**Background**

A supplier of drive units to a large maker of classroom robots needs a standard-size hobby servo that turns continuously. One servo drives each wheel, straight from the robot's receiver or controller. The contract is reviewed every year, so assembly must not depend on shimming or selective fitting.

**Goals**

- Turn without end in both directions, with speed and direction set by 1 to 2 ms pulses. The rest point, nominally 1.5 ms, must be adjustable with the case closed. Without pulses the motor must be off.
- Run on 4.8 to 6 V. At 6 V: 1.51 N m at stall, 0.5 N m in steady work, 62 rpm unloaded, and about 17 W at peak.
- Carry a wheel loaded with 1 kg, its centre up to 5 mm beyond the shaft's end.
- Make 50,000 a year.

**Constraints**

- The body drops into a 43 x 21 mm opening. The mount leaves 32 mm below the mounting face, 20 mm above it, and 10 mm at one short end for the lead.
- Four M4 screws hold it, on 49 x 10 mm.
- The shaft takes standard horns and wheels: 25 teeth, 5.9 mm across, with an M3 centre screw.
- The lead is at least 250 mm long. It ends in a three-way socket for 0.64 mm square pins at 2.54 mm pitch, with plus in the middle, good for 3 A.
- Mass with lead: 70 g at most.
- Use is indoors and dry. Wheels get blocked by hand or by furniture, so short stalls are normal.
- The maker is a small precision-parts and moulding shop. Its moulds can carry one side slide at most, and it cannot harden or grind parts after cutting.

---

**What a blocked wheel asks of the drive**

The stall sets the sizes. A small 6 V motor turning at 15,000 rpm needs a reduction of about 240 to give 62 rpm. With four gear meshes at about 89.5% each, 64% of the torque arrives. The motor must therefore give 1.51 / (240 x 0.64) = 9.8 mN m. I choose a 16 x 19 mm brushed motor held to 2.9 A, where it gives 10.3 mN m. That makes 1.58 N m at the shaft.

The wheel's 10 N matters less than the gear teeth. At 1.51 N m the last mesh pushes the output gear sideways with 1.51 / 0.0079 m = 191 N, taken at its base circle.

**Standing the motor up and folding the gears**

The motor cannot lie across the case. The 21 mm opening less two 1.2 mm walls leaves 18.6 mm for a 19 mm can. Lying lengthways it would need a right-angle stage. Standing at the end away from the lead, it drives plain spur gears on a deck above it.

Three meshes would need 6.2:1 each, or 62 teeth against 10. At the last mesh's module of 0.6 that wheel is 37 mm across. Four meshes fit: 11:53, 11:53, 10:37 and 10:28, together 240:1.

Strung out in line, their axes would span 11.5 + 3 x 9.6 = 40.3 mm, with no room for the end wheels. So the train folds back on itself. The first and third gears share a centre pin 11.5 mm from the output. The second gear runs on a far pin 9.6 mm further on, directly above the motor's shaft.

**A far pin above a spinning pinion**

The far pin cannot reach the deck, because the motor pinion is in the way. A moulded hood bridges the pinion and carries the pin in a boss. The second wheel has a bell-shaped hub that drops over this boss and lifts its pinion to the third wheel's level. The third wheel passes 0.3 mm over the output wheel and clears the output shaft by 11.5 - 7.8 - 3.4 = 0.3 mm.

**Teeth, pins and bores**

The modules grow with the load: 0.3, 0.3, 0.4 and 0.6. The motor, second and third pinions are 42CrMo4, bought heat-treated and hobbed in that state, since we cannot harden afterwards. The wheels are brass, as is the first pinion.

At stall the roots of the two most loaded brass wheels, the third wheel and the output gear, see an estimated 215 MPa. That is under the bar's usual yield of 310 MPa but over its guaranteed 170. At 1.58 N m they see 215 x 1.58 / 1.51 = 225 MPa. Their bar is therefore bought with a certified yield of at least 280 MPa, a quarter more, because both the stress and the 64% are estimates.

The second wheel and first pinion are still specified in ordinary bar. Their mesh carries 23 / (1.5 x 0.3) = 51 MPa over face and module, against 81 / (3 x 0.4) = 68 MPa at the third wheel. With teeth of the same shape their roots would see about 225 x 51 / 68 = 169 MPa, with nothing in hand under 170, and the second wheel's profile shift of -0.4 makes its roots slimmer. They must get the certified bar too.

Each compound gear's pinion teeth run on as a stub, which is pressed into a matching broached hole. Torque passes through teeth and not through friction alone. The first wheel is blanked from 1.21 mm strip; the other gears are turned from bar. All are hobbed.

The pins are bought hardened needle rollers of 1.99 mm, so nothing needs grinding. The compound gears are reamed to 2.03 mm after pressing, which leaves 0.04 mm of play. The steel third pinion runs on a pressed-in bronze bush. The second has less than half its load and runs straight on its pin; wear there is to be tested.

The centre pin's upper end carries about 175 N at stall. Bare in the plastic it would press with 175 / (1.99 x 1.69) = 52 MPa. A knurled brass seat of 3.6 mm brings that to about 29 MPa.

**Holding the output against 191 N**

The output gear and its splined shaft are one piece of brass. A 5 x 11 x 3 mm ball bearing sits in a recess under the gear, only 1 mm below the middle of the teeth, and takes up to 182 N, 13 N of it from the wheel's overhang. A 6 x 10 x 2.5 mm bearing in the top case takes up to 45 N.

The lower bearing stands on a 4.98 mm spigot moulded on the deck. At its foot the bending stress is 182 x 1.5 / 11.6 mm³ = 24 MPa. Three braces carry the load on to the walls.

The shaft is weakest at its 5 mm neck, which is bored for the M3 screw. Stall gives 1,510 / 21.4 mm³ = 71 MPa in shear there. The wheel adds 98 / 10.7 mm³ = 9 MPa in bending.

**Gear centres that need no fitting**

Every mesh has 0.06 mm of backlash, which lets its centres close by 0.06 / (2 tan 20°) = 0.08 mm. The moulds must hold the centres within 0.05 mm. In the middle case, one mould half therefore forms the motor's seat, both pin sockets and the bearing's spigot. This is why the hood is open at both ends: the same half reaches the motor's seat past it. In the top case the core forms the bearing seat and both pin positions. Six pads on the upper tongues, 0.01 mm tight, locate one case on the other.

The three case parts are moulded in PA6-GF30. They weigh about 14 g; in aluminium they would weigh about twice that and bring the servo to 74 g. The top case's mould parts under the ears and needs no slide. The middle case needs one, for the trimmer's hole.

**Board, rest point and lead**

A 1 mm board lies under the motor, whose terminals are soldered straight into it. A small controller times the pulses and drives a full bridge. It measures the current through a shunt and holds it to 2.9 A, under the plug's 3 A. A lasting stall would put 2.9² x 1.45 = 12 W into the winding, enough to risk burns or fire. The controller therefore also counts the winding's heat beyond the 1² x 1.45 = 1.5 W that 1 A makes, a little more than steady work, and cuts the motor off at 21 J. In a full stall that takes 21 / (12.2 - 1.5) = 2 s, which warms an estimated 1.5 g of copper by 12.2 x 2 / (1.5 x 0.385) = 42 °C. The count then runs down at 1.5 W, so the motor stays off for 21 / 1.5 = 14 s, and until the pulses have been back at the rest point. The temperature after repeated stalls is to be tested.

A 5 kilohm trimmer stands behind a 4.4 mm hole in the cable-end wall. Its moulded pocket takes the screwdriver's push, so the solder joints do not. The 300 mm lead leaves through a soft grommet, caught in a notch at the lower seam.

**Order of assembly, and what comes out again**

1. Press the compound gears together and ream them. Press the motor pinion on its shaft. Press the bearings and the pin seat into place.
2. Press the far pin into the bare middle case, with an anvil through the motor's seat backing the hood. Its 0.8 mm bridge should not take the press force.
3. Fit the motor from below and drive its two screws from the deck.
4. Turn the case over. Fit the trimmer and board and solder them, seat the grommet, and close the bottom cover.
5. Slide the first gear under the hood's boss and press in the centre pin.
6. Drop in the second, output and third gears, and grease them.
7. Close the top case and drive four 2 x 32 mm screws from below. Set the rest point at 1.5 ms.

With the top off, the second, output and third gears lift out by hand. The first gear stays until the centre pin is pulled.

**Check against the brief**

- Stall torque, 1.51 N m: 1.58 N m by calculation, with 225 MPa at the roots of the two most loaded brass wheels against their certified 280; the second wheel and first pinion still need that bar; the 64% efficiency and the strength of the brass teeth are to be tested.
- Blocked wheels: missed; a jam from full speed can bend teeth. Against lasting stalls the controller has its cut-off, whose firmware is still to be written and tested.
- Steady 0.5 N m: the motor has the torque. It takes about 0.9 A and makes 0.9² x 1.45 = 1.2 W of heat in its winding; temperature to be tested.
- Speed: 15,000 / 240 = 62 rpm at 6 V by calculation; the drag of the greased gears is to be tested.
- Supply range: about 50 rpm at 4.8 V; stall torque there to be tested.
- Peak power: met, 6 x 2.9 = 17 W.
- Wheel load of 1 kg: met on shaft stress, √(9² + 3 x 74²) = 128 MPa at 1.58 N m against the certified 280; bearing life to be tested.
- Opening: met, 42 x 20.5 mm. The body reaches 28.7 mm below the mounting face and 17.0 mm above it. The grommet stands out 5 mm; it is soft and bends as the body goes in tilted, lead end first.
- Mounting, spline, horn screw and plug: met, with four 4.5 mm holes on 49 x 10 mm for M4 screws with heads of up to 7 mm, 25 teeth on 5.9 mm, an M3 thread, and three 3 A sockets at 2.54 mm, plus in the middle.
- Lead: met, 300 mm.
- Mass: met, about 60 g.
- Endless rotation: met; nothing in the train has a stop.
- Pulse control, rest point and switching off without pulses: the circuit provides for them; the firmware is still to be written and tested.
- Assembly without shims: the layout has none; whether the moulds hold 0.05 mm is to be tested.
- Shop limits: met, with one slide at most per mould and no hardening or grinding.
- 50,000 a year: moulding, blanking, turning and hobbing suit it; the output of the shop's machines is to be tested.

The miss cannot stay, because blocked wheels are normal. The first gear must get a clutch that slips just above stall; its setting, which the certified yield must cover, and the room for it are to be worked out.

Two other weak spots stay open. The brass flanks will wear with long use; the buyer must be asked what life is needed. The centre pin may sag by up to 0.1 mm at stall; what its tilt adds to the tooth stress is to be worked out before release. The case is not sealed, which suits dry rooms only.

The model that follows doesn't have the clutch yet, and I will not release it without one.

design.py (build123d, millimetres) builds the pieces and their assembly, and ends with product, the parts list, where each made piece names the folder of its shop programs. Its other words: bodies: what moves as one, the first standing still; joins: how the copies of a body hold; joints: a tree, each at 0 in the pose drawn; holds_by: the pair that keeps a setting, or hand, or load; stops: copies that meet at the end of a range; couples: gears, screws, belts and cables; cables: drawn only; order: each copy with the way it comes from, and how far; show: about six seconds of the product at work; yearly: how many are made in a year; spec: the ratings, loads, sizes and flows of such a product; drives: what moves each axis; tools: tool points with their payload. Part 1 of 2:

FILE: design.py
"""Standard-size continuous rotation servo: three-part case, five metal gears, two ball bearings, motor driver."""
import math

from build123d import *


# The case. Its three parts share one origin, in the middle of the base; the lead leaves toward -y.
LENGTH, WIDTH, HEIGHT = 42, 20.5, 39.5
CORNER_R, EDGE_R, DRAFT = 2.5, 0.3, 0.6
LOWER_SEAM, UPPER_SEAM, SEAM_CHAMFER = 7.5, 28.3, 0.15
WALL, TOP_WALL, RIM, FLOOR, ROOF = 1.2, 1.1, 1.75, 1.2, 1.2
LAP, SKIRT, LAP_PLAY, LAP_LEAD = 0.9, 0.85, 0.1, 0.2  # tongues and rebates locate the parts at both seams
LOCATOR_L, LOCATOR_Y, LOCATOR_PRESS = 3, 13.5, 0.01  # six pads on the upper tongues hold the top case without play
ROOM_R, ROOT_R, POST_R, RIB, RIB_ROOT, LEAD_IN = 0.4, 0.25, 2.05, 1, 1.1, 0.3
SLOPE_RUN, SLOPE_FALL = 8, 5
LABEL_W, LABEL_L, LABEL_AT, LABEL_DEPTH = 10.5, 7.2, 4.4, 0.15
MARK_D, MARK_HEAD_D, MARK_DEPTH, MARK_CROSS = 2.7, 2.3, 0.3, (1.5, 0.4)  # imitation screw heads
MARK_X, MARK_Y, MARK_ON_SLOPE = 7.6, (-18.4, 0), 6.2
BOSS_D, BOSS_H, BOSS_LEAN, BOSS_R, BOSS_HOLE_D = 13.2, 2.1, 24, 0.8, 6.3
RIDGE_W, RIDGE_H, RIDGE_LEAN, RIDGE_END, RIDGE_BOSS_D = 3.3, 1, 20, 12.1, 5.4
RECESS, RECESS_DEPTH = 4.7, 1.4
TRIM_HOLE_D, TRIM_Z = 4.4, 17.3

# Ears: standard servo mounting, four holes on 49 x 10
HOLES_ALONG, HOLES_ACROSS, EAR_HOLE_D, EAR_SLOT = 49, 10, 4.5, 2.7
EAR_SPAN, EAR_W, EAR_T, EAR_Z, EAR_R, EAR_TIP_R, EAR_EDGE_R = 56, 18.8, 2.5, 28.7, 0.8, 0.4, 0.2
EAR_RIB_W, EAR_RIB_H, EAR_RIB_SPAN = 2, 0.8, 50.2

# Case screws
SCREW_X, SCREW_Y = WIDTH / 2 - CORNER_R, LENGTH / 2 - CORNER_R
SCREW_HEAD_D, SCREW_HEAD_H, SCREW_SEAT_Z = 3.1, 1.4, 1.9
SCREW_D, SCREW_L, SCREW_THREAD_L, SCREW_PITCH = 2, 32, 8, 0.6
SCREW_CLEAR_D, SCREW_PILOT_D, SCREW_PILOT_TOP, SCREW_SEAT_D = 2.2, 1.7, 34.5, 3.3

# Gear train: module, pinion teeth, wheel teeth, and the profile shifts of pinion and wheel.
# At 1.51 N m the roots of the two loaded brass wheels see 215 MPa, and 70 in steady work; both run against steel.
FINE_MESH = (0.3, 11, 53, 0.4, -0.4)  # motor to first wheel, and first pinion to second wheel
THIRD_MESH = (0.4, 10, 37, 0.45, 0.09)
LAST_MESH = (0.6, 10, 28, 0.4, -0.22)
PRESSURE_ANGLE, THINNING, TOOTH_CHAMFER = 20, 0.03, 0.1  # 0.06 of backlash lets the centres close by 0.08
FIRST_PINION_D, SECOND_PINION_D, THIRD_PINION_D = 4.1, 5.1, 7.6  # over the tips
FIRST_STUB_D, SECOND_STUB_D, THIRD_STUB_D = 3.7, 4.3, 6.6  # teeth turned down to a spline
FIRST_PILOT_D, SECOND_PILOT_D, THIRD_PILOT_D = 3.2, 3.8, 5.7  # holes in the wheels before broaching
FINE_WHEEL_D, THIRD_WHEEL_D, OUTPUT_WHEEL_D = 16.25, 15.6, 17.7
FIRST_FACE, SECOND_FACE, THIRD_FACE, OUTPUT_FACE = 1.21, 1.5, 3, 5  # the first wheel is stock strip
FIRST_PINION_L, SECOND_PINION_L, THIRD_PINION_L, MOTOR_PINION_L = 3.7, 3.4, 5.4, 1.9
BELL_D, BELL_H, HUB_D, HUB_H, BELL_BORE_D, BELL_BORE_H = 10, 4.7, 7, 6.9, 5.2, 3  # second wheel's hub
PIN_D, PIN_END_R, CENTRE_PIN_L, FAR_PIN_L = 1.99, 0.2, 19.8, 11.8  # DIN 5402-3 needle rollers of the smallest sort
CENTRE_PIN_TOP, FAR_PIN_TOP = 39.6, 39.5
ARBOR_BORE, RUNNING_BORE = 2, 2.03  # a gear's bore as it is hobbed and pressed, and as it is reamed after pressing
PRESSED_BORE, STUB_PRESS = 2, 0.015
END_PLAY, GREASE_GAP, HEAD_ROOM = 0.1, 0.05, 0.2  # under each gear lies a film of grease, and the top case leaves this room above
CASE_PRESS, SOCKET_LEAD = 0.02, 0.15  # the cases' seats centre their parts; floors and shoulders shut them in
BUSH_SEAT_D, BUSH_PRESS = 3, 0.015  # the steel third pinion runs on a bronze bush
PIN_SEAT_D, PIN_SEAT_BORE, PIN_SEAT_PRESS, PIN_SEAT_PAD_D = 3.6, 2, 0.06, 5.6  # a knurled brass seat spreads the centre pin's 175 N in the top case

# The seats of motor, pins and bearing in each case come from one half of its mould, which keeps their distances within 0.05
OUTPUT_Y, LAST_CENTRES = -10.5, 11.5
CENTRE_Y = OUTPUT_Y + LAST_CENTRES
FAR_Y = CENTRE_Y + FINE_MESH[0] * (FINE_MESH[1] + FINE_MESH[2]) / 2

# Gear deck, and the levels of the gears above it
DECK_Z, DECK_T, PAD_D, PAD_H = 22.9, 1.2, 4, 0.2
DECK_TOP = DECK_Z + DECK_T
HOOD_LEG_X, HOOD_ROOM_Z, HOOD_TOP, HOOD_BOSS_D, HOOD_GAP = 3.6, 26.3, 27.1, 3.8, 0.3  # a bridge over the motor pinion carries the far pin
FIRST_SLIDE = 0.5  # the first gear goes in beside the hood's boss, and slides this far under it
PEDESTAL_D, PEDESTAL_CORE_D, BRACE_T, BRACE_TOP = 6.6, 2.4, 3, 29  # three braces take the last mesh's 190 N to the walls
MOTOR_PINION_Z, SECOND_Z, OUTPUT_Z = 24.1, 27.4, 29.4
FIRST_Z = DECK_TOP + PAD_H + GREASE_GAP
THIRD_Z = FIRST_Z + FIRST_FACE + FIRST_PINION_L + GREASE_GAP
PAD_Z = THIRD_Z + THIRD_PINION_L + THIRD_FACE + HEAD_ROOM
PIN_SEAT_L = CENTRE_PIN_TOP + HEAD_ROOM - PAD_Z
SECOND_STUB_L = HUB_H - BELL_BORE_H

# Output: standard servo spline, 25 V teeth on 5.9, with an M3 horn screw. Heights are from the gear's underside.
SPLINE_D, SPLINE_TEETH, SPLINE_L, OUTPUT_L, NECK_D = 5.9, 25, 3.3, 16.3, 5
SPLINE_ROOT_D, SPLINE_ROOT_W, SPLINE_V = 5.3, 0.06, 90
SPLINE_CHAMFER, SPLINE_FOOT_CHAMFER, HORN_SCREW_D, HORN_SINK_D = 0.4, 0.15, 3, 3.6
HORN_THREAD_L, HORN_DRILL_D, HORN_DRILL_L = 6, 2.5, 8.5
UPPER_BEARING, LOWER_BEARING = (6, 10, 2.5), (5, 11, 3)  # open MR106 and 618/5: bore, outside, width
BEARING_PRESS, JOURNAL_SLIP, SPIGOT_SLIP = 0.006, 0.01, 0.02  # the outer rings are pressed in and the inner rings slide on, so the gears lift out
SHOULDER_D, SHOULDER_H, RING_RELIEF = 6.8, 8.7, 0.1
LOWER_RELIEF_D, UPPER_RELIEF_D, SEAT_CHAMFER = 9.6, 8.8, 0.2
UPPER_BEARING_Z = OUTPUT_Z + SHOULDER_H + END_PLAY

# Motor
MOTOR_D, MOTOR_L, MOTOR_SHAFT_D, MOTOR_SHAFT_L, MOTOR_KNURL_D = 16, 19, 2, 3.1, 2.015
MOTOR_BOSS_D, MOTOR_BOSS_H, MOTOR_REAR_D, MOTOR_REAR_H, MOTOR_FOOT = 6, 1, 5, 1.3, 0.3
MOTOR_TAB_X, MOTOR_TAB = 5.5, (0.3, 1.2, 2)
MOTOR_HOLE_X, MOTOR_HOLE_L = 6, 2.1  # two screws draw the motor's face up against the deck
MOTOR_SCREW_D, MOTOR_SCREW_L, MOTOR_SCREW_PITCH, MOTOR_SCREW_HEAD = 1.6, 3, 0.35, (3.2, 1.3)  # ISO 7045
MOTOR_SCREW_CLEAR_D, MOTOR_SCREW_PAD_D = 1.8, 4.4
ARMATURE_TOP, ARMATURE_D, ARMATURE_L, COMMUTATOR_D, COMMUTATOR_L = -2.5, 11, 11, 4, 3.5  # the motor's inside
CRADLE_DEPTH, CRADLE_TIE, CRADLE_RIB_X, CRADLE_RIB_L, CRADLE_PLAY = 10, 4, 3.5, 5, 0.1  # it guides the motor in

# Board, trimmer and pad
BOARD_T, BOARD_GAP, BOARD_NEAR_Y, BOARD_R, BOARD_HOLE_D = 1, 0.25, -18.4, 0.8, 5.2
BOARD_TOP = DECK_Z - MOTOR_L - MOTOR_FOOT
BOARD_Z = BOARD_TOP - BOARD_T
TAB_HOLE_D, LEG_HOLE_D, WIRE_HOLE_D, WIRE_PAD_PITCH, WIRE_PAD_Y = 1.6, 1, 0.8, 2.2, -14.6
PILLAR_X, PILLAR_D, PEG_D, PEG_L, PEG_HOLE_D = 6.6, 2.2, 1.2, 1.4, 1.4  # two pegs and the motor's rear boss locate the board before it is soldered
TRIMMER_W, TRIMMER_T, TRIMMER_Y, TRIMMER_ROTOR_D, TRIMMER_SWING = 9, 4, -17.9, 4.4, 135
TRIMMER_LEG_D, TRIMMER_LEG_X, TRIMMER_LEG_Y, TRIMMER_WIPER_Y, LEG_TAIL = 0.6, 3.25, -16.6, -12.2, 0.8
POCKET_Z, POCKET_PLAY, POCKET_LEAD, POCKET_RIB_X = 15, 0.05, 0.45, 3  # the pocket places the trimmer and takes the screwdriver's push
PARTITION_Y = TRIMMER_Y + TRIMMER_T + POCKET_PLAY + RIB_ROOT / 2
FOAM_W, FOAM_L, FOAM_T, FOAM_R = 7, 10, 2, 1  # free size; the cover squeezes it by 30 %

# Grommet, lead and plug
LEAD_Z, WIRE_D = 6.4, 1.3
FLANGE_W, FLANGE_H, FLANGE_T, SLEEVE_W, SLEEVE_H, SLEEVE_L, GROMMET_R = 6.8, 4.6, 1.3, 5.6, 3.6, 3.7, 0.6
SLEEVE_R, SLEEVE_BLEND, SLEEVE_SEAM = 1.1, 0.18, 0.12
NOTCH_W, NOTCH_H, NOTCH_SQUEEZE, INNER_FLANGE_T = 5.4, 2.8, 0.4, 1  # the notch squeezes the grommet on to the lead
PLUG_W, PLUG_T, PLUG_L, PLUG_PITCH, PLUG_BEVEL = 7.8, 2.6, 14.5, 2.54, 0.8  # standard servo plug, for 0.64 square pins at 2.54
PLUG_GRIP_W, PLUG_GRIP_L, PLUG_WINDOW, PLUG_TAB = 8.1, 5.2, (6.7, 10.7), (1.3, 1.8)
PLUG_CAVITY, PLUG_MOUTH, PLUG_NOSE, CONTACT_FROM = 1.8, 0.9, 0.8, 2.5
COIL_AT, COIL_R, COIL_PITCH, COIL_TURNS = (-17, -59), 20.5, 2, 2

CORNERS = [(x, y) for x in (-SCREW_X, SCREW_X) for y in (-SCREW_Y, SCREW_Y)]
SLOPE_Y = LENGTH / 2 - SLOPE_RUN
SLOPE = Plane((0, SLOPE_Y, HEIGHT), x_dir=(1, 0, 0), z_dir=(0, SLOPE_FALL, SLOPE_RUN))
WIRE_PADS = [(k * WIRE_PAD_PITCH, WIRE_PAD_Y) for k in (1, 0, -1)]  # black, red, white
TRIMMER_PADS = [(-TRIMMER_LEG_X, TRIMMER_LEG_Y), (0, TRIMMER_WIPER_Y), (TRIMMER_LEG_X, TRIMMER_LEG_Y)]
MOTOR_PADS = [(-MOTOR_TAB_X, FAR_Y), (MOTOR_TAB_X, FAR_Y)]
MOTOR_SCREWS = [(-MOTOR_HOLE_X, FAR_Y), (MOTOR_HOLE_X, FAR_Y)]
PILLARS = [(-PILLAR_X, PARTITION_Y), (PILLAR_X, PARTITION_Y)]
UP = (Align.CENTER, Align.CENTER, Align.MIN)
DOWN = (Align.CENTER, Align.CENTER, Align.MAX)


def level(z):
    return Plane.XY.offset(z)


def case_outline(z, inset=0):
    """The case in plan at height z, inset from its outside."""
    with BuildSketch(level(z)) as plan:
        RectangleRounded(WIDTH - 2 * inset, LENGTH - 2 * inset, CORNER_R - inset)
    return plan.sketch


def room_outline(z, wall):
    """The room inside the walls, less the four corner posts."""
    with BuildSketch(level(z)) as plan:
        Rectangle(WIDTH - 2 * wall, LENGTH - 2 * wall)
        with GridLocations(WIDTH, LENGTH, 2, 2):
            RectangleRounded(2 * (CORNER_R + POST_R), 2 * (CORNER_R + POST_R), POST_R, mode=Mode.SUBTRACT)
        fillet([v for v in plan.vertices() if abs(v.X) > WIDTH / 2 - wall - 0.01 or abs(v.Y) > LENGTH / 2 - wall - 0.01], ROOM_R)
    return plan.sketch


def round_at(z, d, *places):
    """Circles of diameter d at height z."""
    with BuildSketch(level(z)) as circles:
        with Locations(*places):
            Circle(d / 2)
    return circles.sketch


def ribs_at(z, w, l, *places):
    """Rectangles w by l at height z."""
    with BuildSketch(level(z)) as ribs:
        with Locations(*places):
            Rectangle(w, l)
    return ribs.sketch


def drafted(outline, amount, angle=DRAFT):
    """The outline extruded up or down, its sides leaning in by the angle."""
    with BuildPart() as prisms:
        for face in outline.faces():
            prism = extrude(face, amount, dir=(0, 0, 1), mode=Mode.PRIVATE).solid()
            sides = prism.faces().filter_by(lambda side: abs(side.normal_at().Z) < 0.01)
            add(prism.draft(sides, level(face.center().Z), angle if amount > 0 else -angle))
    return prisms.part


def half_section(*points):
    """A turned piece's outline as (diameter, z), to be revolved about z."""
    with BuildSketch(Plane.XZ) as section:
        Polygon(*[(d / 2, z) for d, z in points], align=None)
    return section.sketch


def tooth_flank(module, count, shift, tip_d, thinning=THINNING, steps=2):
    """The root radius, and one involute flank from the root fillet to the tip as (radius, degrees from the tooth's middle)."""
    a = math.radians(PRESSURE_ANGLE)
    pitch = module * count / 2
    base, root = pitch * math.cos(a), pitch - module * (1.25 - shift)
    at_base = (module * (math.pi / 2 + 2 * shift * math.tan(a)) - thinning) / (2 * pitch) + math.tan(a) - a
    low = max(root + 0.45 * module, base)
    radii = [low + (tip_d / 2 - low) * k / steps for k in range(steps + 1)]
    return root, [(r, math.degrees(at_base - math.tan(math.acos(base / r)) + math.acos(base / r))) for r in radii]


def polar(r, degrees):
    return r * math.cos(math.radians(degrees)), r * math.sin(math.radians(degrees))


def teeth(z, module, count, shift, tip_d, thinning=THINNING):
    """A toothed outline at height z, with a tooth on +x."""
    (root, flank), step = tooth_flank(module, count, shift, tip_d, thinning), 360 / count
    with BuildSketch(level(z)) as outline:
        with BuildLine():
            for middle in (k * step for k in range(count)):
                rising, falling = ([polar(r, middle + side * half) for r, half in flank] for side in (-1, 1))
                ThreePointArc(*rising)
                ThreePointArc(*falling)
                ThreePointArc(rising[-1], polar(tip_d / 2, middle), falling[-1])
                ThreePointArc(falling[0], polar(root, middle + step / 2), polar(flank[0][0], middle + step - flank[0][1]))
        make_face()
    return outline.sketch


def pinion_of(mesh):
    return mesh[0], mesh[1], mesh[3]


def wheel_of(mesh):
    return mesh[0], mesh[2], mesh[4]


def tooth_gaps(z, form, tip_d):
    """What the hob takes from a blank of diameter tip_d."""
    with BuildSketch(level(z)) as gaps:
        Circle(tip_d / 2 + 0.5)
        add(teeth(0, *form, tip_d + 0.02), mode=Mode.SUBTRACT)
    return gaps.sketch


def stub_socket(z, mesh, stub_d, pilot_d):
    """The broached hole that takes a pinion's stub teeth, STUB_PRESS tight on tips and flanks."""
    with BuildSketch(level(z)) as socket:
        add(teeth(0, *pinion_of(mesh), stub_d - STUB_PRESS, thinning=THINNING + STUB_PRESS))
        Circle(pilot_d / 2)
    return socket.sketch


def tongue(z, turn, across, length, play, at=0):
    """A length of tongue on the wall that faces that way, with a lead-in on both sides."""
    inner, outer, top = across / 2 - RIM, across / 2 - SKIRT - play, z + LAP
    with BuildPart() as part:
        with BuildSketch(Plane.XZ.rotated((0, 0, turn)).offset(at)):
            Polygon((inner, z), (outer, z), (outer, top - LAP_LEAD - LAP_PLAY + play), (across / 2 - SKIRT - LAP_PLAY - LAP_LEAD, top),
                    (inner + LAP_LEAD, top), (inner, top - LAP_LEAD), align=None)
        extrude(amount=length / 2, both=True)
    return part.part


def tongues(z, cable_end=True):
    """The locating tongues that stand on a seam between the corner posts."""
    short = 2 * (CORNER_R + POST_R + 2 * ROOM_R)
    sides = [(0, WIDTH, LENGTH), (90, LENGTH, WIDTH), (180, WIDTH, LENGTH), (270, LENGTH, WIDTH)]
    return [tongue(z, turn, across, along - short, LAP_PLAY) for turn, across, along in (sides if cable_end else sides[:3])]


def locators():
    """The pads on the upper tongues: two on each side, one at each end."""
    places = [(turn, WIDTH, at) for turn in (0, 180) for at in (-LOCATOR_Y, LOCATOR_Y)] + [(turn, LENGTH, 0) for turn in (90, 270)]
    return [tongue(UPPER_SEAM, turn, across, LOCATOR_L, -LOCATOR_PRESS, at) for turn, across, at in places]


def rebates(z):
    """What the next part gives up for the tongues."""
    with BuildPart() as part:
        short = 2 * (CORNER_R + POST_R + ROOM_R + END_PLAY)
        extrude(ribs_at(z, WIDTH - 2 * SKIRT, LENGTH - short, (0, 0)), LAP + END_PLAY)
        extrude(ribs_at(z, WIDTH - short, LENGTH - 2 * SKIRT, (0, 0)), LAP + END_PLAY)
    return part.part


def make_top_case():
    ceiling, boss_top = HEIGHT - ROOF, HEIGHT + BOSS_H
    seat_top = UPPER_BEARING_Z + UPPER_BEARING[2]
    pins, output = [(0, CENTRE_Y), (0, FAR_Y)], (0, OUTPUT_Y)
    with BuildPart() as room:
        add(drafted(room_outline(UPPER_SEAM, TOP_WALL), ceiling - UPPER_SEAM))
        split(bisect_by=SLOPE.offset(-TOP_WALL), keep=Keep.BOTTOM)
        fillet([e for e in room.edges() if e.bounding_box().min.Z > EAR_Z], ROOT_R)
    with BuildPart() as ears:
        with BuildSketch(level(EAR_Z)) as plan:
            RectangleRounded(EAR_W, EAR_SPAN, EAR_R)
            with GridLocations(HOLES_ACROSS, HOLES_ALONG, 2, 2):
                Circle(EAR_HOLE_D / 2, mode=Mode.SUBTRACT)
            with GridLocations(HOLES_ACROSS, EAR_SPAN, 2, 2):
                Rectangle(EAR_SLOT, EAR_SPAN - HOLES_ALONG, mode=Mode.SUBTRACT)
            fillet([v for v in plan.vertices() if abs(abs(abs(v.X) - HOLES_ACROSS / 2) - EAR_SLOT / 2) < 0.01], EAR_TIP_R)
        extrude(amount=EAR_T)
        fillet(ears.edges().group_by(Axis.Z)[-1], EAR_EDGE_R)
        with BuildSketch(level(EAR_Z + EAR_T)):
            SlotOverall(EAR_RIB_SPAN, EAR_RIB_W, rotation=90)
        extrude(amount=EAR_RIB_H)
        fillet(ears.edges().group_by(Axis.Z)[-1], EDGE_R)
    with BuildPart() as ridge:
        with BuildSketch(level(HEIGHT)):
            with Locations((0, (OUTPUT_Y + RIDGE_END) / 2)):
                SlotOverall(RIDGE_END - OUTPUT_Y, RIDGE_W, rotation=90)
        extrude(amount=RIDGE_H, taper=RIDGE_LEAN)
        extrude(round_at(HEIGHT, RIDGE_BOSS_D, pins[0]), RIDGE_H, taper=RIDGE_LEAN)
        fillet(ridge.edges().group_by(Axis.Z)[-1], EDGE_R)
    with BuildPart() as boss:
        extrude(round_at(HEIGHT, BOSS_D, output), BOSS_H, taper=BOSS_LEAN)
        fillet(boss.edges().group_by(Axis.Z)[-1], BOSS_R)

    with BuildPart() as case:
        add(drafted(case_outline(EAR_Z), HEIGHT - EAR_Z))
        split(bisect_by=SLOPE, keep=Keep.BOTTOM)
        fillet([e for e in case.edges() if e.bounding_box().min.Z > EAR_Z + 1], EDGE_R)
        extrude(case_outline(UPPER_SEAM), EAR_Z - UPPER_SEAM)
        chamfer(case.edges().group_by(Axis.Z)[0], SEAM_CHAMFER)
        add([ears.part, ridge.part, boss.part])
        add(room.part, mode=Mode.SUBTRACT)
        add(rebates(UPPER_SEAM), mode=Mode.SUBTRACT)

        # Seat of the upper bearing: only its outer ring touches
        extrude(round_at(ceiling, UPPER_BEARING[1] - CASE_PRESS, output), seat_top - ceiling, mode=Mode.SUBTRACT)
        extrude(round_at(ceiling, UPPER_BEARING[1] - CASE_PRESS + 2 * LEAD_IN, output), LEAD_IN, taper=45, mode=Mode.SUBTRACT)
        extrude(round_at(seat_top, UPPER_RELIEF_D, output), RING_RELIEF, mode=Mode.SUBTRACT)
        extrude(round_at(seat_top, BOSS_HOLE_D, output), boss_top - seat_top, mode=Mode.SUBTRACT)

        # Thrust pads, with a pocket for the centre pin's seat and a socket for the far pin
        for place, pad_d, bore, pin_top in zip(pins, (PIN_SEAT_PAD_D, PAD_D), (PIN_SEAT_D - PIN_SEAT_PRESS, PIN_D + CASE_PRESS), (CENTRE_PIN_TOP, FAR_PIN_TOP)):
            extrude(round_at(PAD_Z, pad_d, place), ceiling - PAD_Z + END_PLAY)
            extrude(round_at(PAD_Z, bore, place), pin_top + HEAD_ROOM - PAD_Z, mode=Mode.SUBTRACT)
            extrude(round_at(PAD_Z, bore + 2 * SOCKET_LEAD, place), SOCKET_LEAD, taper=45, mode=Mode.SUBTRACT)

        # Pilot holes for the case screws
        extrude(round_at(UPPER_SEAM, SCREW_PILOT_D, *CORNERS), SCREW_PILOT_TOP - UPPER_SEAM, mode=Mode.SUBTRACT)
        extrude(round_at(UPPER_SEAM, SCREW_PILOT_D + 2 * LEAD_IN, *CORNERS), LEAD_IN, taper=45, mode=Mode.SUBTRACT)

        # Field for the label, and six imitation screw heads, all sunk along the mould's pull
        with BuildSketch(SLOPE):
            with Locations((0, LABEL_AT)):
                RectangleRounded(LABEL_W, LABEL_L, EDGE_R)
        extrude(amount=LABEL_DEPTH, dir=(0, 0, -1), mode=Mode.SUBTRACT)
        for face, along in ((level(HEIGHT), MARK_Y), (SLOPE, [MARK_ON_SLOPE])):
            marks = [(x, y) for x in (-MARK_X, MARK_X) for y in along]
            with BuildSketch(face):
                with Locations(*marks):
                    Circle(MARK_D / 2)
            extrude(amount=MARK_DEPTH, dir=(0, 0, -1), mode=Mode.SUBTRACT)
            with BuildSketch(Plane(face.origin - Vector(0, 0, MARK_DEPTH), face.x_dir, face.z_dir)):
                with Locations(*marks):
                    Circle(MARK_HEAD_D / 2)
            extrude(amount=0.8 * MARK_DEPTH, taper=45)
            with BuildSketch(face):
                with Locations(*marks):
                    Rectangle(*MARK_CROSS)
                    Rectangle(*MARK_CROSS, rotation=90)
            extrude(amount=MARK_DEPTH, dir=(0, 0, -1), mode=Mode.SUBTRACT)
    return case.part


def screw_passages():
    """The four passages through the middle case, drafted from both ends."""
    half = (UPPER_SEAM - LOWER_SEAM) / 2
    waist = round_at(LOWER_SEAM + half, SCREW_CLEAR_D, *CORNERS)
    with BuildPart() as passages:
        extrude(waist, half, taper=-DRAFT)
        extrude(waist, -half, taper=-DRAFT)
    return passages.part


def motor_window():
    """The room under the hood, for the motor's pinion, and the lead-in of the motor's seat."""
    with BuildPart() as window:
        add(drafted(ribs_at(HOOD_ROOM_Z, 2 * HOOD_LEG_X - RIB_ROOT, HOOD_BOSS_D, (0, FAR_Y)), DECK_Z - HOOD_ROOM_Z, -3))
        extrude(round_at(DECK_Z, MOTOR_BOSS_D - CASE_PRESS + 2 * SEAT_CHAMFER, (0, FAR_Y)), SEAT_CHAMFER, taper=45)
    return window.part


def trimmer_pocket():
    """A partition, two cheeks tied to the corner posts and two ribs on the end wall, with a funnel at the mouth and stops at the floor."""
    width, depth, middle = TRIMMER_W + 2 * POCKET_PLAY, TRIMMER_T + 2 * POCKET_PLAY, TRIMMER_Y + TRIMMER_T / 2
    front, end_wall, floor = middle - depth / 2, (WALL - LENGTH) / 2 + ROOT_R, TRIM_Z + TRIMMER_W / 2
    ribs = (-POCKET_RIB_X, POCKET_RIB_X)
    with BuildSketch(level(DECK_Z)) as walls:
        with Locations((0, PARTITION_Y)):
            Rectangle(WIDTH - WALL - 2 * ROOT_R, RIB_ROOT)
        with Locations((0, middle)):
            Rectangle(width + 2 * RIB_ROOT, depth)
        with Locations((0, front + RIB_ROOT / 2)):
            Rectangle(2 * PILLAR_X, RIB_ROOT)
        with Locations(*[(x, (front + end_wall) / 2) for x in ribs]):
            Rectangle(RIB_ROOT, front - end_wall)
    with BuildPart() as pocket:
        add(drafted(walls.sketch, POCKET_Z - DECK_Z))
        add(drafted(ribs_at(DECK_Z, width, depth, (0, middle)), POCKET_Z - DECK_Z, -DRAFT), mode=Mode.SUBTRACT)
        add(drafted(ribs_at(POCKET_Z + POCKET_LEAD, width, depth, (0, middle)), -POCKET_LEAD, -45), mode=Mode.SUBTRACT)
        extrude(ribs_at(DECK_Z, RIB - END_PLAY, depth + RIB, *[(x, middle) for x in ribs]), floor - DECK_Z)
    return pocket.part


def grommet_notch():
    with BuildPart() as notch:
        with Locations((0, (WALL - LENGTH) / 2, LEAD_Z)):
            Box(NOTCH_W, 2 * WALL, NOTCH_H)
    return notch.part


def make_middle_case():
    output, centre, far = (0, OUTPUT_Y), (0, CENTRE_Y), (0, FAR_Y)
    hood_boss_top = SECOND_Z + BELL_BORE_H - GREASE_GAP
    spigot_top = OUTPUT_Z + LOWER_BEARING[2] - HEAD_ROOM
    in_wall, in_rim = (WIDTH - WALL) / 2 - ROOT_R, RIM - 2 * ROOT_R
    leg_l = LENGTH / 2 - in_rim - FAR_Y + HOOD_BOSS_D / 2
    legs = [(x, LENGTH / 2 - in_rim - leg_l / 2) for x in (-HOOD_LEG_X, HOOD_LEG_X)]
    with BuildPart() as motor_room:
        add(drafted(room_outline(LOWER_SEAM, WALL), DECK_Z - LOWER_SEAM))
        fillet(motor_room.edges().group_by(Axis.Z)[-1], ROOT_R)
    with BuildPart() as gear_tray:
        extrude(room_outline(UPPER_SEAM, RIM), DECK_TOP - UPPER_SEAM)
        fillet(gear_tray.edges().group_by(Axis.Z)[0], ROOT_R)
    with BuildPart() as pedestal:  # scalloped to let the first gear in
        extrude(round_at(OUTPUT_Z, PEDESTAL_D, output), DECK_TOP - OUTPUT_Z, taper=-DRAFT)
        extrude(round_at(DECK_TOP, FINE_WHEEL_D + 2 * END_PLAY, (0, CENTRE_Y - FIRST_SLIDE)), OUTPUT_Z - DECK_TOP, taper=-DRAFT, mode=Mode.SUBTRACT)
    with BuildPart() as hood:  # open at both ends, so that the motor's seat comes from the same half of the mould as the pins' sockets
        add(drafted(ribs_at(DECK_TOP, RIB_ROOT, leg_l, *legs), HOOD_TOP - DECK_TOP))
        extrude(ribs_at(HOOD_ROOM_Z, 2 * HOOD_LEG_X, HOOD_BOSS_D, far), HOOD_TOP - HOOD_ROOM_Z)
        extrude(round_at(DECK_TOP, FINE_WHEEL_D + 2 * HOOD_GAP, centre), HOOD_TOP - DECK_TOP, taper=-DRAFT, mode=Mode.SUBTRACT)
        extrude(round_at(HOOD_ROOM_Z, HOOD_BOSS_D - END_PLAY, far), hood_boss_top - HOOD_ROOM_Z, taper=DRAFT)
    with BuildPart() as cradle:
        with BuildSketch(level(DECK_Z), mode=Mode.PRIVATE) as partition:
            with Locations(far):
                Circle(MOTOR_D / 2 + CRADLE_PLAY + RIB_ROOT)
            with Locations((0, FAR_Y - CRADLE_TIE)):
                Rectangle(WIDTH, WIDTH, align=(Align.CENTER, Align.MIN), mode=Mode.SUBTRACT)
                Rectangle(2 * in_wall, RIB_ROOT, align=(Align.CENTER, Align.MAX))
        add(drafted(partition.sketch, -CRADLE_DEPTH))
        add(drafted(ribs_at(DECK_Z, RIB_ROOT, CRADLE_RIB_L, *[(x, (LENGTH - WALL - CRADLE_RIB_L) / 2) for x in (-CRADLE_RIB_X, CRADLE_RIB_X)]), -CRADLE_DEPTH))
        extrude(round_at(DECK_Z, PAD_D, centre), CENTRE_PIN_TOP - CENTRE_PIN_L - RIB - DECK_Z)
        extrude(round_at(DECK_Z, MOTOR_D + 2 * CRADLE_PLAY, far), -CRADLE_DEPTH, taper=-DRAFT, mode=Mode.SUBTRACT)

    with BuildPart() as case:
        add(drafted(case_outline(LOWER_SEAM + SEAM_CHAMFER), UPPER_SEAM - LOWER_SEAM - SEAM_CHAMFER))
        add(drafted(case_outline(LOWER_SEAM + SEAM_CHAMFER), -SEAM_CHAMFER, 45))
        add([motor_room.part, gear_tray.part], mode=Mode.SUBTRACT)
        add(tongues(UPPER_SEAM))
        add(locators())
        add(rebates(LOWER_SEAM), mode=Mode.SUBTRACT)
        add(screw_passages(), mode=Mode.SUBTRACT)

        # Under the deck: the motor's cradle, the trimmer's pocket, and the board's two pillars, tied to the side walls
        add([cradle.part, trimmer_pocket()])
        extrude(round_at(BOARD_TOP, PILLAR_D, *PILLARS), DECK_Z - BOARD_TOP, taper=-DRAFT)
        with BuildPart(mode=Mode.PRIVATE) as pegs:
            extrude(round_at(BOARD_TOP, PEG_D, *PILLARS), -PEG_L)
            chamfer(pegs.edges().group_by(Axis.Z)[0], LEAD_IN)
        over_tongue, tie_w = LOWER_SEAM + LAP + END_PLAY, in_wall - PILLAR_X
        ties = [(side * (PILLAR_X + tie_w / 2), PARTITION_Y) for side in (-1, 1)]
        add([pegs.part, drafted(ribs_at(over_tongue, tie_w, RIB, *ties), DECK_Z - over_tongue, -DRAFT)])

        # On the deck: the braced pedestal with the lower bearing's spigot, the pads of the centre pin and the motor's screws, and the hood
        add(pedestal.part)
        extrude(round_at(OUTPUT_Z, LOWER_BEARING[0] - SPIGOT_SLIP, output), spigot_top - OUTPUT_Z)
        chamfer(case.edges().group_by(Axis.Z)[-1], LEAD_IN)
        for turn, reach in ((0, WIDTH / 2 - in_rim), (180, WIDTH / 2 - in_rim), (270, LENGTH / 2 - in_rim + OUTPUT_Y)):
            with BuildSketch(level(DECK_TOP), mode=Mode.PRIVATE) as brace:  # it tapers to a rib's thickness at the wall
                with Locations(Location(output, turn)):
                    Polygon((PEDESTAL_CORE_D / 2, -BRACE_T / 2), (reach, -RIB / 2), (reach, RIB / 2), (PEDESTAL_CORE_D / 2, BRACE_T / 2), align=None)
            add(drafted(brace.sketch, BRACE_TOP - DECK_TOP))
        extrude(round_at(DECK_Z, PEDESTAL_CORE_D, output), spigot_top - ROOF - DECK_Z, taper=DRAFT, mode=Mode.SUBTRACT)
        extrude(round_at(DECK_TOP, PAD_D, centre), PAD_H)
        extrude(round_at(DECK_TOP, MOTOR_SCREW_PAD_D, *MOTOR_SCREWS), PAD_H)
        extrude(round_at(DECK_Z, MOTOR_SCREW_CLEAR_D, *MOTOR_SCREWS), DECK_T + PAD_H, mode=Mode.SUBTRACT)
        add(hood.part)
        extrude(round_at(DECK_Z, MOTOR_BOSS_D - CASE_PRESS, far), DECK_T, mode=Mode.SUBTRACT)
        add(motor_window(), mode=Mode.SUBTRACT)
        for place, mouth, floor in ((centre, DECK_TOP + PAD_H, CENTRE_PIN_TOP - CENTRE_PIN_L), (far, hood_boss_top, FAR_PIN_TOP - FAR_PIN_L)):
            extrude(round_at(mouth, PIN_D - CASE_PRESS, place), floor - mouth, mode=Mode.SUBTRACT)
            extrude(round_at(mouth, PIN_D - CASE_PRESS + 2 * SEAT_CHAMFER, place), -SEAT_CHAMFER, taper=45, mode=Mode.SUBTRACT)

        # Cable end: the trimmer's hole and the upper part of the grommet's notch
        with BuildSketch(Plane.XZ.offset(LENGTH / 2)):
            with Locations((0, TRIM_Z)):
                Circle(TRIM_HOLE_D / 2)
        extrude(amount=-2 * WALL, mode=Mode.SUBTRACT)
        add(grommet_notch(), mode=Mode.SUBTRACT)
    return case.part


def make_bottom_cover():
    step = RECESS + WALL
    with BuildPart() as room:
        add(drafted(room_outline(LOWER_SEAM, RIM), FLOOR - LOWER_SEAM))
        fillet(room.edges().group_by(Axis.Z)[0], ROOT_R)
        with BuildSketch(level(FLOOR)):
            with GridLocations(WIDTH, LENGTH, 2, 2):
                RectangleRounded(2 * step, 2 * step, WALL + ROOM_R)
        extrude(amount=BOARD_Z - END_PLAY - FLOOR, mode=Mode.SUBTRACT)  # the steps over the recesses shut the board in
    with BuildPart() as cover:
        add(drafted(case_outline(LOWER_SEAM), -LOWER_SEAM))
        fillet(cover.edges().group_by(Axis.Z)[0], EDGE_R)
        add(room.part, mode=Mode.SUBTRACT)
        add(tongues(LOWER_SEAM, cable_end=False))
        with Locations((0, -LENGTH / 2 + WALL + LAP_PLAY, FLOOR + WALL)):  # room for the grommet's inner flange
            Box(FLANGE_W + 4 * END_PLAY, RIM, LOWER_SEAM, align=(Align.CENTER, Align.MIN, Align.MIN), mode=Mode.SUBTRACT)

        # Corner recesses, with the screw heads sunk in them
        with BuildSketch():
            with GridLocations(WIDTH, LENGTH, 2, 2):
                RectangleRounded(2 * RECESS, 2 * RECESS, ROOM_R)
        extrude(amount=RECESS_DEPTH, mode=Mode.SUBTRACT)
        extrude(round_at(0, SCREW_SEAT_D, *CORNERS), SCREW_SEAT_Z, mode=Mode.SUBTRACT)
        extrude(round_at(SCREW_SEAT_Z, SCREW_CLEAR_D, *CORNERS), LOWER_SEAM - SCREW_SEAT_Z, taper=-DRAFT, mode=Mode.SUBTRACT)
        add(grommet_notch(), mode=Mode.SUBTRACT)
    return cover.part


def grommet_bore(start, length):
    """The way for the three wires, side by side."""
    with BuildPart() as bore:
        with BuildSketch(Plane.XZ.offset(start)):
            SlotOverall(3 * WIRE_D, WIRE_D)
        extrude(amount=length)
    return bore.part


def make_grommet():
    """Its origin is on the lead, in the outer face of the case."""
    with BuildPart() as grommet:
        with BuildSketch(Plane.XZ):
            RectangleRounded(FLANGE_W, FLANGE_H, GROMMET_R)
        extrude(amount=FLANGE_T)
        fillet(grommet.edges().group_by(Axis.Y)[0], EDGE_R)
        with BuildSketch(Plane.XZ.offset(FLANGE_T)):
            RectangleRounded(SLEEVE_W, SLEEVE_H, SLEEVE_R)
        extrude(amount=SLEEVE_L)
        shoulder = grommet.faces().filter_by(Plane.XZ).sort_by(Axis.Y)[1]
        fillet(shoulder.inner_wires()[0].edges(), SLEEVE_BLEND)
        fillet(grommet.edges().group_by(Axis.Y)[0], EDGE_R)
        with BuildSketch(Plane.XZ.offset(FLANGE_T)):  # the seam along both sides
            with GridLocations(SLEEVE_W, 0, 2, 1):
                RegularPolygon(SLEEVE_SEAM, 4)
        extrude(amount=SLEEVE_L - EDGE_R - SLEEVE_SEAM)
        with BuildSketch(Plane.XZ):
            Rectangle(NOTCH_W, NOTCH_H + NOTCH_SQUEEZE)
        extrude(amount=-WALL - LAP_PLAY)
        with BuildSketch(Plane.XZ.offset(-WALL - LAP_PLAY)):
            RectangleRounded(FLANGE_W, FLANGE_H, GROMMET_R)
        extrude(amount=-INNER_FLANGE_T)
        add(grommet_bore(-2 * WALL, 2 * WALL + FLANGE_T + SLEEVE_L), mode=Mode.SUBTRACT)
    return grommet.part


def spline_outline(tip_d):
    """The corners of the serration, with the straight flanks of each V run out to tip_d."""
    lean, root, half = math.radians(SPLINE_V / 2), SPLINE_ROOT_D / 2, SPLINE_ROOT_W / 2
    along = root * math.cos(lean) + half * math.sin(lean)
    flank = math.sqrt(along ** 2 + (tip_d / 2) ** 2 - root ** 2 - half ** 2) - along
    at_root, at_tip = math.degrees(half / root), math.degrees(math.asin((half + flank * math.sin(lean)) / (tip_d / 2)))
    gap = [(tip_d / 2, -at_tip), (root, -at_root), (root, at_root), (tip_d / 2, at_tip)]
    return [polar(r, 360 * k / SPLINE_TEETH + turn) for k in range(SPLINE_TEETH) for r, turn in gap]


def make_output_gear():
    c, s = TOOTH_CHAMFER, SEAT_CHAMFER
    journal_d, journal_top = UPPER_BEARING[0] - JOURNAL_SLIP, SHOULDER_H + END_PLAY + UPPER_BEARING[2]
    seat_d, seat_l = LOWER_BEARING[1] - BEARING_PRESS, LOWER_BEARING[2]
    spline_z, sink = OUTPUT_L - SPLINE_L, (HORN_SINK_D - HORN_SCREW_D) / 2
    drill_z = OUTPUT_L - HORN_DRILL_L
    with BuildPart() as gear:
        revolve(half_section(
            (0, seat_l + 2 * RING_RELIEF), (LOWER_RELIEF_D, seat_l + 2 * RING_RELIEF), (LOWER_RELIEF_D, seat_l), (seat_d, seat_l), (seat_d, s), (seat_d + 2 * s, 0),
            (OUTPUT_WHEEL_D - 2 * c, 0), (OUTPUT_WHEEL_D, c), (OUTPUT_WHEEL_D, OUTPUT_FACE - c), (OUTPUT_WHEEL_D - 2 * c, OUTPUT_FACE),
            (SHOULDER_D, OUTPUT_FACE), (SHOULDER_D, SHOULDER_H), (journal_d, SHOULDER_H), (journal_d, journal_top - s), (journal_d - 2 * s, journal_top),
            (NECK_D, journal_top), (NECK_D, spline_z), (SPLINE_D - 2 * SPLINE_FOOT_CHAMFER, spline_z), (SPLINE_D, spline_z + SPLINE_FOOT_CHAMFER),
            (SPLINE_D, OUTPUT_L - SPLINE_CHAMFER), (SPLINE_D - 2 * SPLINE_CHAMFER, OUTPUT_L),
            (HORN_SINK_D, OUTPUT_L), (HORN_SCREW_D, OUTPUT_L - sink), (HORN_SCREW_D, OUTPUT_L - HORN_THREAD_L), (HORN_DRILL_D, OUTPUT_L - HORN_THREAD_L),
            (HORN_DRILL_D, drill_z), (0, drill_z - 0.3 * HORN_DRILL_D)), Axis.Z)
        extrude(tooth_gaps(0, wheel_of(LAST_MESH), OUTPUT_WHEEL_D), OUTPUT_FACE, mode=Mode.SUBTRACT)
        with BuildSketch(level(spline_z)):
            Circle(SPLINE_D)
            Polygon(*spline_outline(UPPER_BEARING[0]), align=None, mode=Mode.SUBTRACT)
        extrude(amount=SPLINE_L, mode=Mode.SUBTRACT)
    return gear.part


def pinion(mesh, tip_d, face, bore, stub_d=None, stub_l=0):
    """A pinion from z = 0 up; its teeth run on below as a stub that is pressed into a wheel."""
    c = TOOTH_CHAMFER
    foot = [(stub_d - 2 * c, -stub_l), (stub_d, c - stub_l), (stub_d, 0), (tip_d, 0)] if stub_l else [(tip_d - 2 * c, 0), (tip_d, c)]
    with BuildPart() as part:
        revolve(half_section((bore, c - stub_l), (bore + 2 * c, -stub_l), *foot, (tip_d, face - c), (tip_d - 2 * c, face), (bore + 2 * c, face), (bore, face - c)), Axis.Z)
        extrude(tooth_gaps(-stub_l, pinion_of(mesh), tip_d), stub_l + face, mode=Mode.SUBTRACT)
    return part.part


def make_motor_pinion():
    return pinion(FINE_MESH, FIRST_PINION_D, MOTOR_PINION_L, PRESSED_BORE)


def make_first_pinion():
    return pinion(FINE_MESH, FIRST_PINION_D, FIRST_PINION_L, RUNNING_BORE, FIRST_STUB_D, FIRST_FACE)


def make_second_pinion():
    return pinion(THIRD_MESH, SECOND_PINION_D, SECOND_PINION_L, RUNNING_BORE, SECOND_STUB_D, SECOND_STUB_L)


def make_third_pinion():
    return pinion(LAST_MESH, THIRD_PINION_D, THIRD_PINION_L, BUSH_SEAT_D, THIRD_STUB_D, THIRD_FACE)


def sleeve(outside, bore, length, lead):
    """A plain bush from z = 0 up, with that lead-in at the foot of its bore."""
    c = TOOTH_CHAMFER
    with BuildPart() as part:
        revolve(half_section((bore, lead), (bore + 2 * lead, 0), (outside - 2 * c, 0), (outside, c), (outside, length - c), (outside - 2 * c, length),
                             (bore + 2 * c, length), (bore, length - c)), Axis.Z)
    return part.part


def make_pinion_bush():
    return sleeve(BUSH_SEAT_D + BUSH_PRESS, RUNNING_BORE, THIRD_PINION_L + THIRD_FACE, TOOTH_CHAMFER)


def make_pin_seat():
    return sleeve(PIN_SEAT_D, PIN_SEAT_BORE, PIN_SEAT_L, SEAT_CHAMFER)


def make_first_wheel():
    with BuildPart() as wheel:
        extrude(teeth(0, *wheel_of(FINE_MESH), FINE_WHEEL_D), FIRST_FACE)
        extrude(stub_socket(0, FINE_MESH, FIRST_STUB_D, FIRST_PILOT_D), FIRST_FACE, mode=Mode.SUBTRACT)
    return wheel.part


def make_third_wheel():
    with BuildPart() as wheel:
        Cylinder(THIRD_WHEEL_D / 2, THIRD_FACE, align=UP)
        chamfer(wheel.edges().filter_by(GeomType.CIRCLE), TOOTH_CHAMFER)
        extrude(tooth_gaps(0, wheel_of(THIRD_MESH), THIRD_WHEEL_D), THIRD_FACE, mode=Mode.SUBTRACT)
        extrude(stub_socket(0, LAST_MESH, THIRD_STUB_D, THIRD_PILOT_D), THIRD_FACE, mode=Mode.SUBTRACT)
    return wheel.part


def make_second_wheel():
    """Its bell-shaped hub covers the hood's boss and lifts the second pinion to the third wheel."""
    c, s = TOOTH_CHAMFER, SEAT_CHAMFER
    with BuildPart() as wheel:
        revolve(half_section(
            (0, BELL_BORE_H), (BELL_BORE_D, BELL_BORE_H), (BELL_BORE_D, 0), (FINE_WHEEL_D - 2 * c, 0), (FINE_WHEEL_D, c), (FINE_WHEEL_D, SECOND_FACE - c),
            (FINE_WHEEL_D - 2 * c, SECOND_FACE), (BELL_D, SECOND_FACE), (BELL_D, BELL_H - s), (BELL_D - 2 * s, BELL_H), (HUB_D, BELL_H),
            (HUB_D, HUB_H - s), (HUB_D - 2 * s, HUB_H), (0, HUB_H)), Axis.Z)
        extrude(tooth_gaps(0, wheel_of(FINE_MESH), FINE_WHEEL_D), SECOND_FACE, mode=Mode.SUBTRACT)
        extrude(stub_socket(BELL_BORE_H, THIRD_MESH, SECOND_STUB_D, SECOND_PILOT_D), SECOND_STUB_L, mode=Mode.SUBTRACT)
    return wheel.part


def board_outline():
    """The bare board in plan, its corners notched round the posts."""
    inset, notch = RIM + BOARD_GAP, CORNER_R + POST_R + BOARD_GAP
    with BuildSketch() as plan:
        with Locations((0, BOARD_NEAR_Y)):
            Rectangle(WIDTH - 2 * inset, LENGTH / 2 - inset - BOARD_NEAR_Y, align=(Align.CENTER, Align.MIN))
        with GridLocations(WIDTH, LENGTH, 2, 2):
            RectangleRounded(2 * notch, 2 * notch, BOARD_R, mode=Mode.SUBTRACT)
        with Locations((0, FAR_Y)):
            Circle(BOARD_HOLE_D / 2, mode=Mode.SUBTRACT)
    return plan.sketch


def make_control_board():
    with BuildPart() as board:
        extrude(board_outline(), BOARD_T)
        for d, pads in ((TAB_HOLE_D, MOTOR_PADS), (LEG_HOLE_D, TRIMMER_PADS), (WIRE_HOLE_D, WIRE_PADS), (PEG_HOLE_D, PILLARS)):
            extrude(round_at(0, d, *pads), BOARD_T, mode=Mode.SUBTRACT)
    return board.part


def make_foam_pad():
    with BuildPart() as pad:
        with BuildSketch():
            RectangleRounded(FOAM_W, FOAM_L, FOAM_R)
        extrude(amount=FOAM_T)
    return pad.part


def make_motor_can():
    """Can, magnets and end cap; the front face lies on z = 0."""
    with BuildPart() as can:
        Cylinder(MOTOR_D / 2, MOTOR_L, align=DOWN)
        fillet(can.edges().group_by(Axis.Z)[-1], 0.8)
        Cylinder(MOTOR_BOSS_D / 2, MOTOR_BOSS_H, align=UP)
        chamfer(can.edges().group_by(Axis.Z)[-1], TOOTH_CHAMFER)
        extrude(round_at(-MOTOR_L, MOTOR_REAR_D, (0, 0)), -MOTOR_REAR_H)
        tabs = [(x, 0) for x, _ in MOTOR_PADS]
        extrude(ribs_at(-MOTOR_L, 2.4, 3, *tabs), -MOTOR_FOOT)
        extrude(ribs_at(-MOTOR_L, *MOTOR_TAB[:2], *tabs), -MOTOR_TAB[2])
        extrude(round_at(0, MOTOR_SCREW_D, (-MOTOR_HOLE_X, 0), (MOTOR_HOLE_X, 0)), -MOTOR_HOLE_L, mode=Mode.SUBTRACT)
        extrude(round_at(ARMATURE_TOP + 0.2, ARMATURE_D + 0.6, (0, 0)), -ARMATURE_L - COMMUTATOR_L - 0.8, mode=Mode.SUBTRACT)
        extrude(round_at(MOTOR_BOSS_H, MOTOR_SHAFT_D + 0.04, (0, 0)), -MOTOR_BOSS_H - MOTOR_L - 0.8, mode=Mode.SUBTRACT)
    return can.part


def make_motor_rotor():
    """Shaft, three-pole armature and commutator."""
    with BuildPart() as rotor:
        extrude(round_at(MOTOR_SHAFT_L, MOTOR_SHAFT_D, (0, 0)), -MOTOR_SHAFT_L - MOTOR_L - 0.7)
        extrude(round_at(MOTOR_SHAFT_L, MOTOR_KNURL_D, (0, 0)), MOTOR_PINION_Z - DECK_Z - MOTOR_SHAFT_L)  # knurled for the pinion
        chamfer(rotor.edges().group_by(Axis.Z)[-1], SEAT_CHAMFER)
        with BuildSketch(level(ARMATURE_TOP)):
            Circle(ARMATURE_D / 2)
            with PolarLocations(ARMATURE_D / 2, 3):
                Rectangle(6, 1.2, mode=Mode.SUBTRACT)
        extrude(amount=-ARMATURE_L)
        extrude(round_at(ARMATURE_TOP - ARMATURE_L, COMMUTATOR_D, (0, 0)), -COMMUTATOR_L - 0.4)
    return rotor.part

def make_trimmer_body():
    """It faces -y; its origin is the middle of its front, and three long legs reach the board."""
    tail = BOARD_Z - LEG_TAIL - TRIM_Z
    knee = -TRIMMER_W / 2 + 0.8
    with BuildPart() as body:
        with BuildSketch(Plane.XZ):
            RectangleRounded(TRIMMER_W, TRIMMER_W, 0.6)
        extrude(amount=-TRIMMER_T)
        with BuildSketch(Plane.XZ):
            Circle(TRIMMER_ROTOR_D / 2 + 0.05)
        extrude(amount=-TRIMMER_T / 2, mode=Mode.SUBTRACT)
        with BuildSketch(Plane.XZ):  # the track for the rotor's stop lug
            with BuildLine(mode=Mode.PRIVATE):
                track = CenterArc((0, 0), TRIMMER_ROTOR_D / 2 + 0.15, 90 - TRIMMER_SWING, 2 * TRIMMER_SWING)
            SlotArc(track, 0.96)
        extrude(amount=-TRIMMER_T / 2, mode=Mode.SUBTRACT)
        extrude(round_at(knee, TRIMMER_LEG_D, *[(x, y - TRIMMER_Y) for x, y in TRIMMER_PADS[::2]]), tail - knee)
        with BuildLine(Plane.YZ) as wiper:
            FilletPolyline((TRIMMER_T - 0.5, knee), (TRIMMER_WIPER_Y - TRIMMER_Y, knee), (TRIMMER_WIPER_Y - TRIMMER_Y, tail), radius=1)
        with BuildSketch(Plane.XZ.offset(0.5 - TRIMMER_T)):
            with Locations((0, knee)):
                Circle(TRIMMER_LEG_D / 2)
        sweep(path=wiper.line)
    return body.part


def make_trimmer_rotor():
    with BuildPart() as rotor:
        with BuildSketch(Plane.XZ):
            Circle(TRIMMER_ROTOR_D / 2)
            with Locations((0, TRIMMER_ROTOR_D / 2 + 0.15)):
                Circle(0.45)
        extrude(amount=-TRIMMER_T / 2)
        with BuildSketch(Plane.XZ):  # the slot for a small flat screwdriver
            Rectangle(0.7, 3.2)
        extrude(amount=-1.2, mode=Mode.SUBTRACT)
    return rotor.part


def bearing_ring(size, outer):
    bore, outside, width = size
    wall = (outside - bore) / 2
    with BuildPart() as ring:
        with BuildSketch():
            Circle(outside / 2 if outer else bore / 2 + 0.3 * wall)
            Circle(bore / 2 + 0.3 * wall + 0.05 if outer else bore / 2, mode=Mode.SUBTRACT)
        extrude(amount=width)
        chamfer(ring.edges().filter_by(GeomType.CIRCLE).group_by(SortBy.RADIUS)[-1 if outer else 0], 0.15)
        if outer:  # the cage lies sunk between the rings
            for z, way in ((0, 1), (width, -1)):
                extrude(round_at(z, outside - 0.5 * wall, (0, 0)), 0.2 * way, mode=Mode.SUBTRACT)
    return ring.part


def make_upper_bearing_inner():
    return bearing_ring(UPPER_BEARING, False)


def make_upper_bearing_outer():
    return bearing_ring(UPPER_BEARING, True)


def make_lower_bearing_inner():
    return bearing_ring(LOWER_BEARING, False)


def make_lower_bearing_outer():
    return bearing_ring(LOWER_BEARING, True)


def needle_roller(length):
    with BuildPart() as pin:
        Cylinder(PIN_D / 2, length, align=UP)
        fillet(pin.edges().filter_by(GeomType.CIRCLE), PIN_END_R)
    return pin.part


def make_centre_pin():
    return needle_roller(CENTRE_PIN_L)


def make_far_pin():
    return needle_roller(FAR_PIN_L)


def pan_head_screw(d, length, head_d, head_h):
    with BuildPart() as screw:
        Cylinder(head_d / 2, head_h, align=UP)
        fillet(screw.edges().group_by(Axis.Z)[-1], 0.4 * d)
        Cylinder(d / 2, length, align=DOWN)
        chamfer(screw.edges().group_by(Axis.Z)[0], 0.15 * d)
        for turn in (0, 90):
            with BuildSketch(Plane.XZ.rotated((0, 0, turn))):
                Polygon((-d / 2, head_h), (-0.3, 0.3), (0.3, 0.3), (d / 2, head_h), align=None)
            extrude(amount=d / 8, both=True, mode=Mode.SUBTRACT)
    return screw.part


def make_case_screw():
    return pan_head_screw(SCREW_D, SCREW_L, SCREW_HEAD_D, SCREW_HEAD_H)


def make_motor_screw():
    return pan_head_screw(MOTOR_SCREW_D, MOTOR_SCREW_L, *MOTOR_SCREW_HEAD)


def make_plug_housing():
    """It lies on z = 0, and runs from the wires' end along +y."""
    ways = [k * PLUG_PITCH for k in (-1, 0, 1)]
    with BuildPart() as plug:
        with BuildSketch(Plane.XZ) as end:
            Rectangle(PLUG_W, PLUG_T, align=(Align.CENTER, Align.MIN))
            chamfer(end.vertices().group_by(Axis.Y)[0], PLUG_BEVEL)
        extrude(amount=-PLUG_L)
        with BuildSketch(Plane.XZ):
            Rectangle(PLUG_GRIP_W, PLUG_T, align=(Align.CENTER, Align.MIN))
        extrude(amount=-PLUG_GRIP_L)
        for side, depth in ((PLUG_CAVITY, PLUG_L - PLUG_NOSE), (PLUG_MOUTH, PLUG_L)):
            with BuildSketch(Plane.XZ):
                with Locations(*[(x, PLUG_T / 2) for x in ways]):
                    RectangleRounded(side, side, side / 4)
            extrude(amount=-depth, mode=Mode.SUBTRACT)
        extrude(ribs_at(PLUG_T, PLUG_CAVITY, PLUG_WINDOW[1] - PLUG_WINDOW[0], *[(x, sum(PLUG_WINDOW) / 2) for x in ways]), -PLUG_T / 2, mode=Mode.SUBTRACT)
        extrude(ribs_at(PLUG_T, *PLUG_TAB, *[(x, PLUG_WINDOW[0] + PLUG_TAB[1] / 2) for x in ways]), (PLUG_CAVITY - PLUG_T) / 2)
        extrude(ribs_at(PLUG_T, PLUG_TAB[0], 0.6, *[(x, PLUG_WINDOW[0] + PLUG_TAB[1] - 0.3) for x in ways]), -PLUG_T / 3)
    return plug.part


def make_plug_contact():
    """A crimp barrel, a web, and a box that the housing's tab latches; its axis is y."""
    side, box_from, box_to = PLUG_CAVITY - 0.04, PLUG_WINDOW[0] + PLUG_TAB[1], PLUG_L - PLUG_NOSE
    with BuildPart() as contact:
        with BuildSketch(Plane.XZ.offset(-box_from)):
            RectangleRounded(side, side, side / 4)
            Rectangle(0.64, 0.64, mode=Mode.SUBTRACT)
        extrude(amount=box_from - box_to)
        with BuildSketch(Plane.XZ.offset(-CONTACT_FROM)):
            Circle(side / 2)
        extrude(amount=-3.5)
        with BuildSketch(Plane.XZ.offset(-CONTACT_FROM)):
            with Locations((0, 0.2 - side / 2)):
                Rectangle(0.8, 0.3)
        extrude(amount=CONTACT_FROM - box_from)
    return contact.part


def meshed(mesh, wheel_turn, toward):
    """The turn at which a pinion, standing in that direction from its wheel, meshes with it."""
    return (toward + 180 + 180 / mesh[1] - (wheel_turn - toward) * mesh[2] / mesh[1]) % 360


THIRD_TURN = meshed(LAST_MESH, 0, 90)
SECOND_TURN = meshed(THIRD_MESH, THIRD_TURN, 90)
FIRST_TURN = meshed(FINE_MESH, SECOND_TURN, -90)
MOTOR_TURN = meshed(FINE_MESH, FIRST_TURN, 90)
COIL_END_R = COIL_R - COIL_PITCH * COIL_TURNS
PLUG_AT = (*COIL_AT, 0)


def lead_wire(k):
    """One wire of the flat lead (k: 1 black, 0 red, -1 white): pad, grommet, a quarter twist, the coil, the plug."""
    mouth = -LENGTH / 2 - FLANGE_T - SLEEVE_L
    x, y = COIL_AT
    on_edge = (1.5 - k) * WIRE_D

    def twisted(middle, degrees):
        across, up = polar(k * WIRE_D, -degrees)
        return [middle[0] + across, middle[1], middle[2] + up]

    way = [([k * WIRE_PAD_PITCH, WIRE_PAD_Y, BOARD_TOP], [-0.3 * k, -1, 2]),
           ([k * WIRE_D, -LENGTH / 2 + WALL + INNER_FLANGE_T, LEAD_Z], [0, -1, 0]),
           ([k * WIRE_D, mouth, LEAD_Z], [0, -1, 0]),
           (twisted((0.8, mouth - 8, LEAD_Z - 1.6), 45), [0.15, -1, -0.25]),
           (twisted((2.8, mouth - 17, LEAD_Z - 3.8), 65), [0.2, -1, -0.15])]
    for eighth in range(8 * COIL_TURNS + 1):
        dx, dy = polar(COIL_R - COIL_PITCH * eighth / 8, -45 * eighth)
        way.append(([x + dx, y + dy, on_edge], [*polar(1, -90 - 45 * eighth), 0]))
    way += [([x + COIL_END_R / 2, y - COIL_END_R / 2 + k * WIRE_D, (1.3 - 0.5 * k) * WIRE_D], [-1, 0, 0]),
            ([x + k * PLUG_PITCH, y, PLUG_T / 2], [0, 1, 0]),
            ([x + k * PLUG_PITCH, y + CONTACT_FROM, PLUG_T / 2], [0, 1, 0])]
    return [["case", point, direction] for point, direction in way]
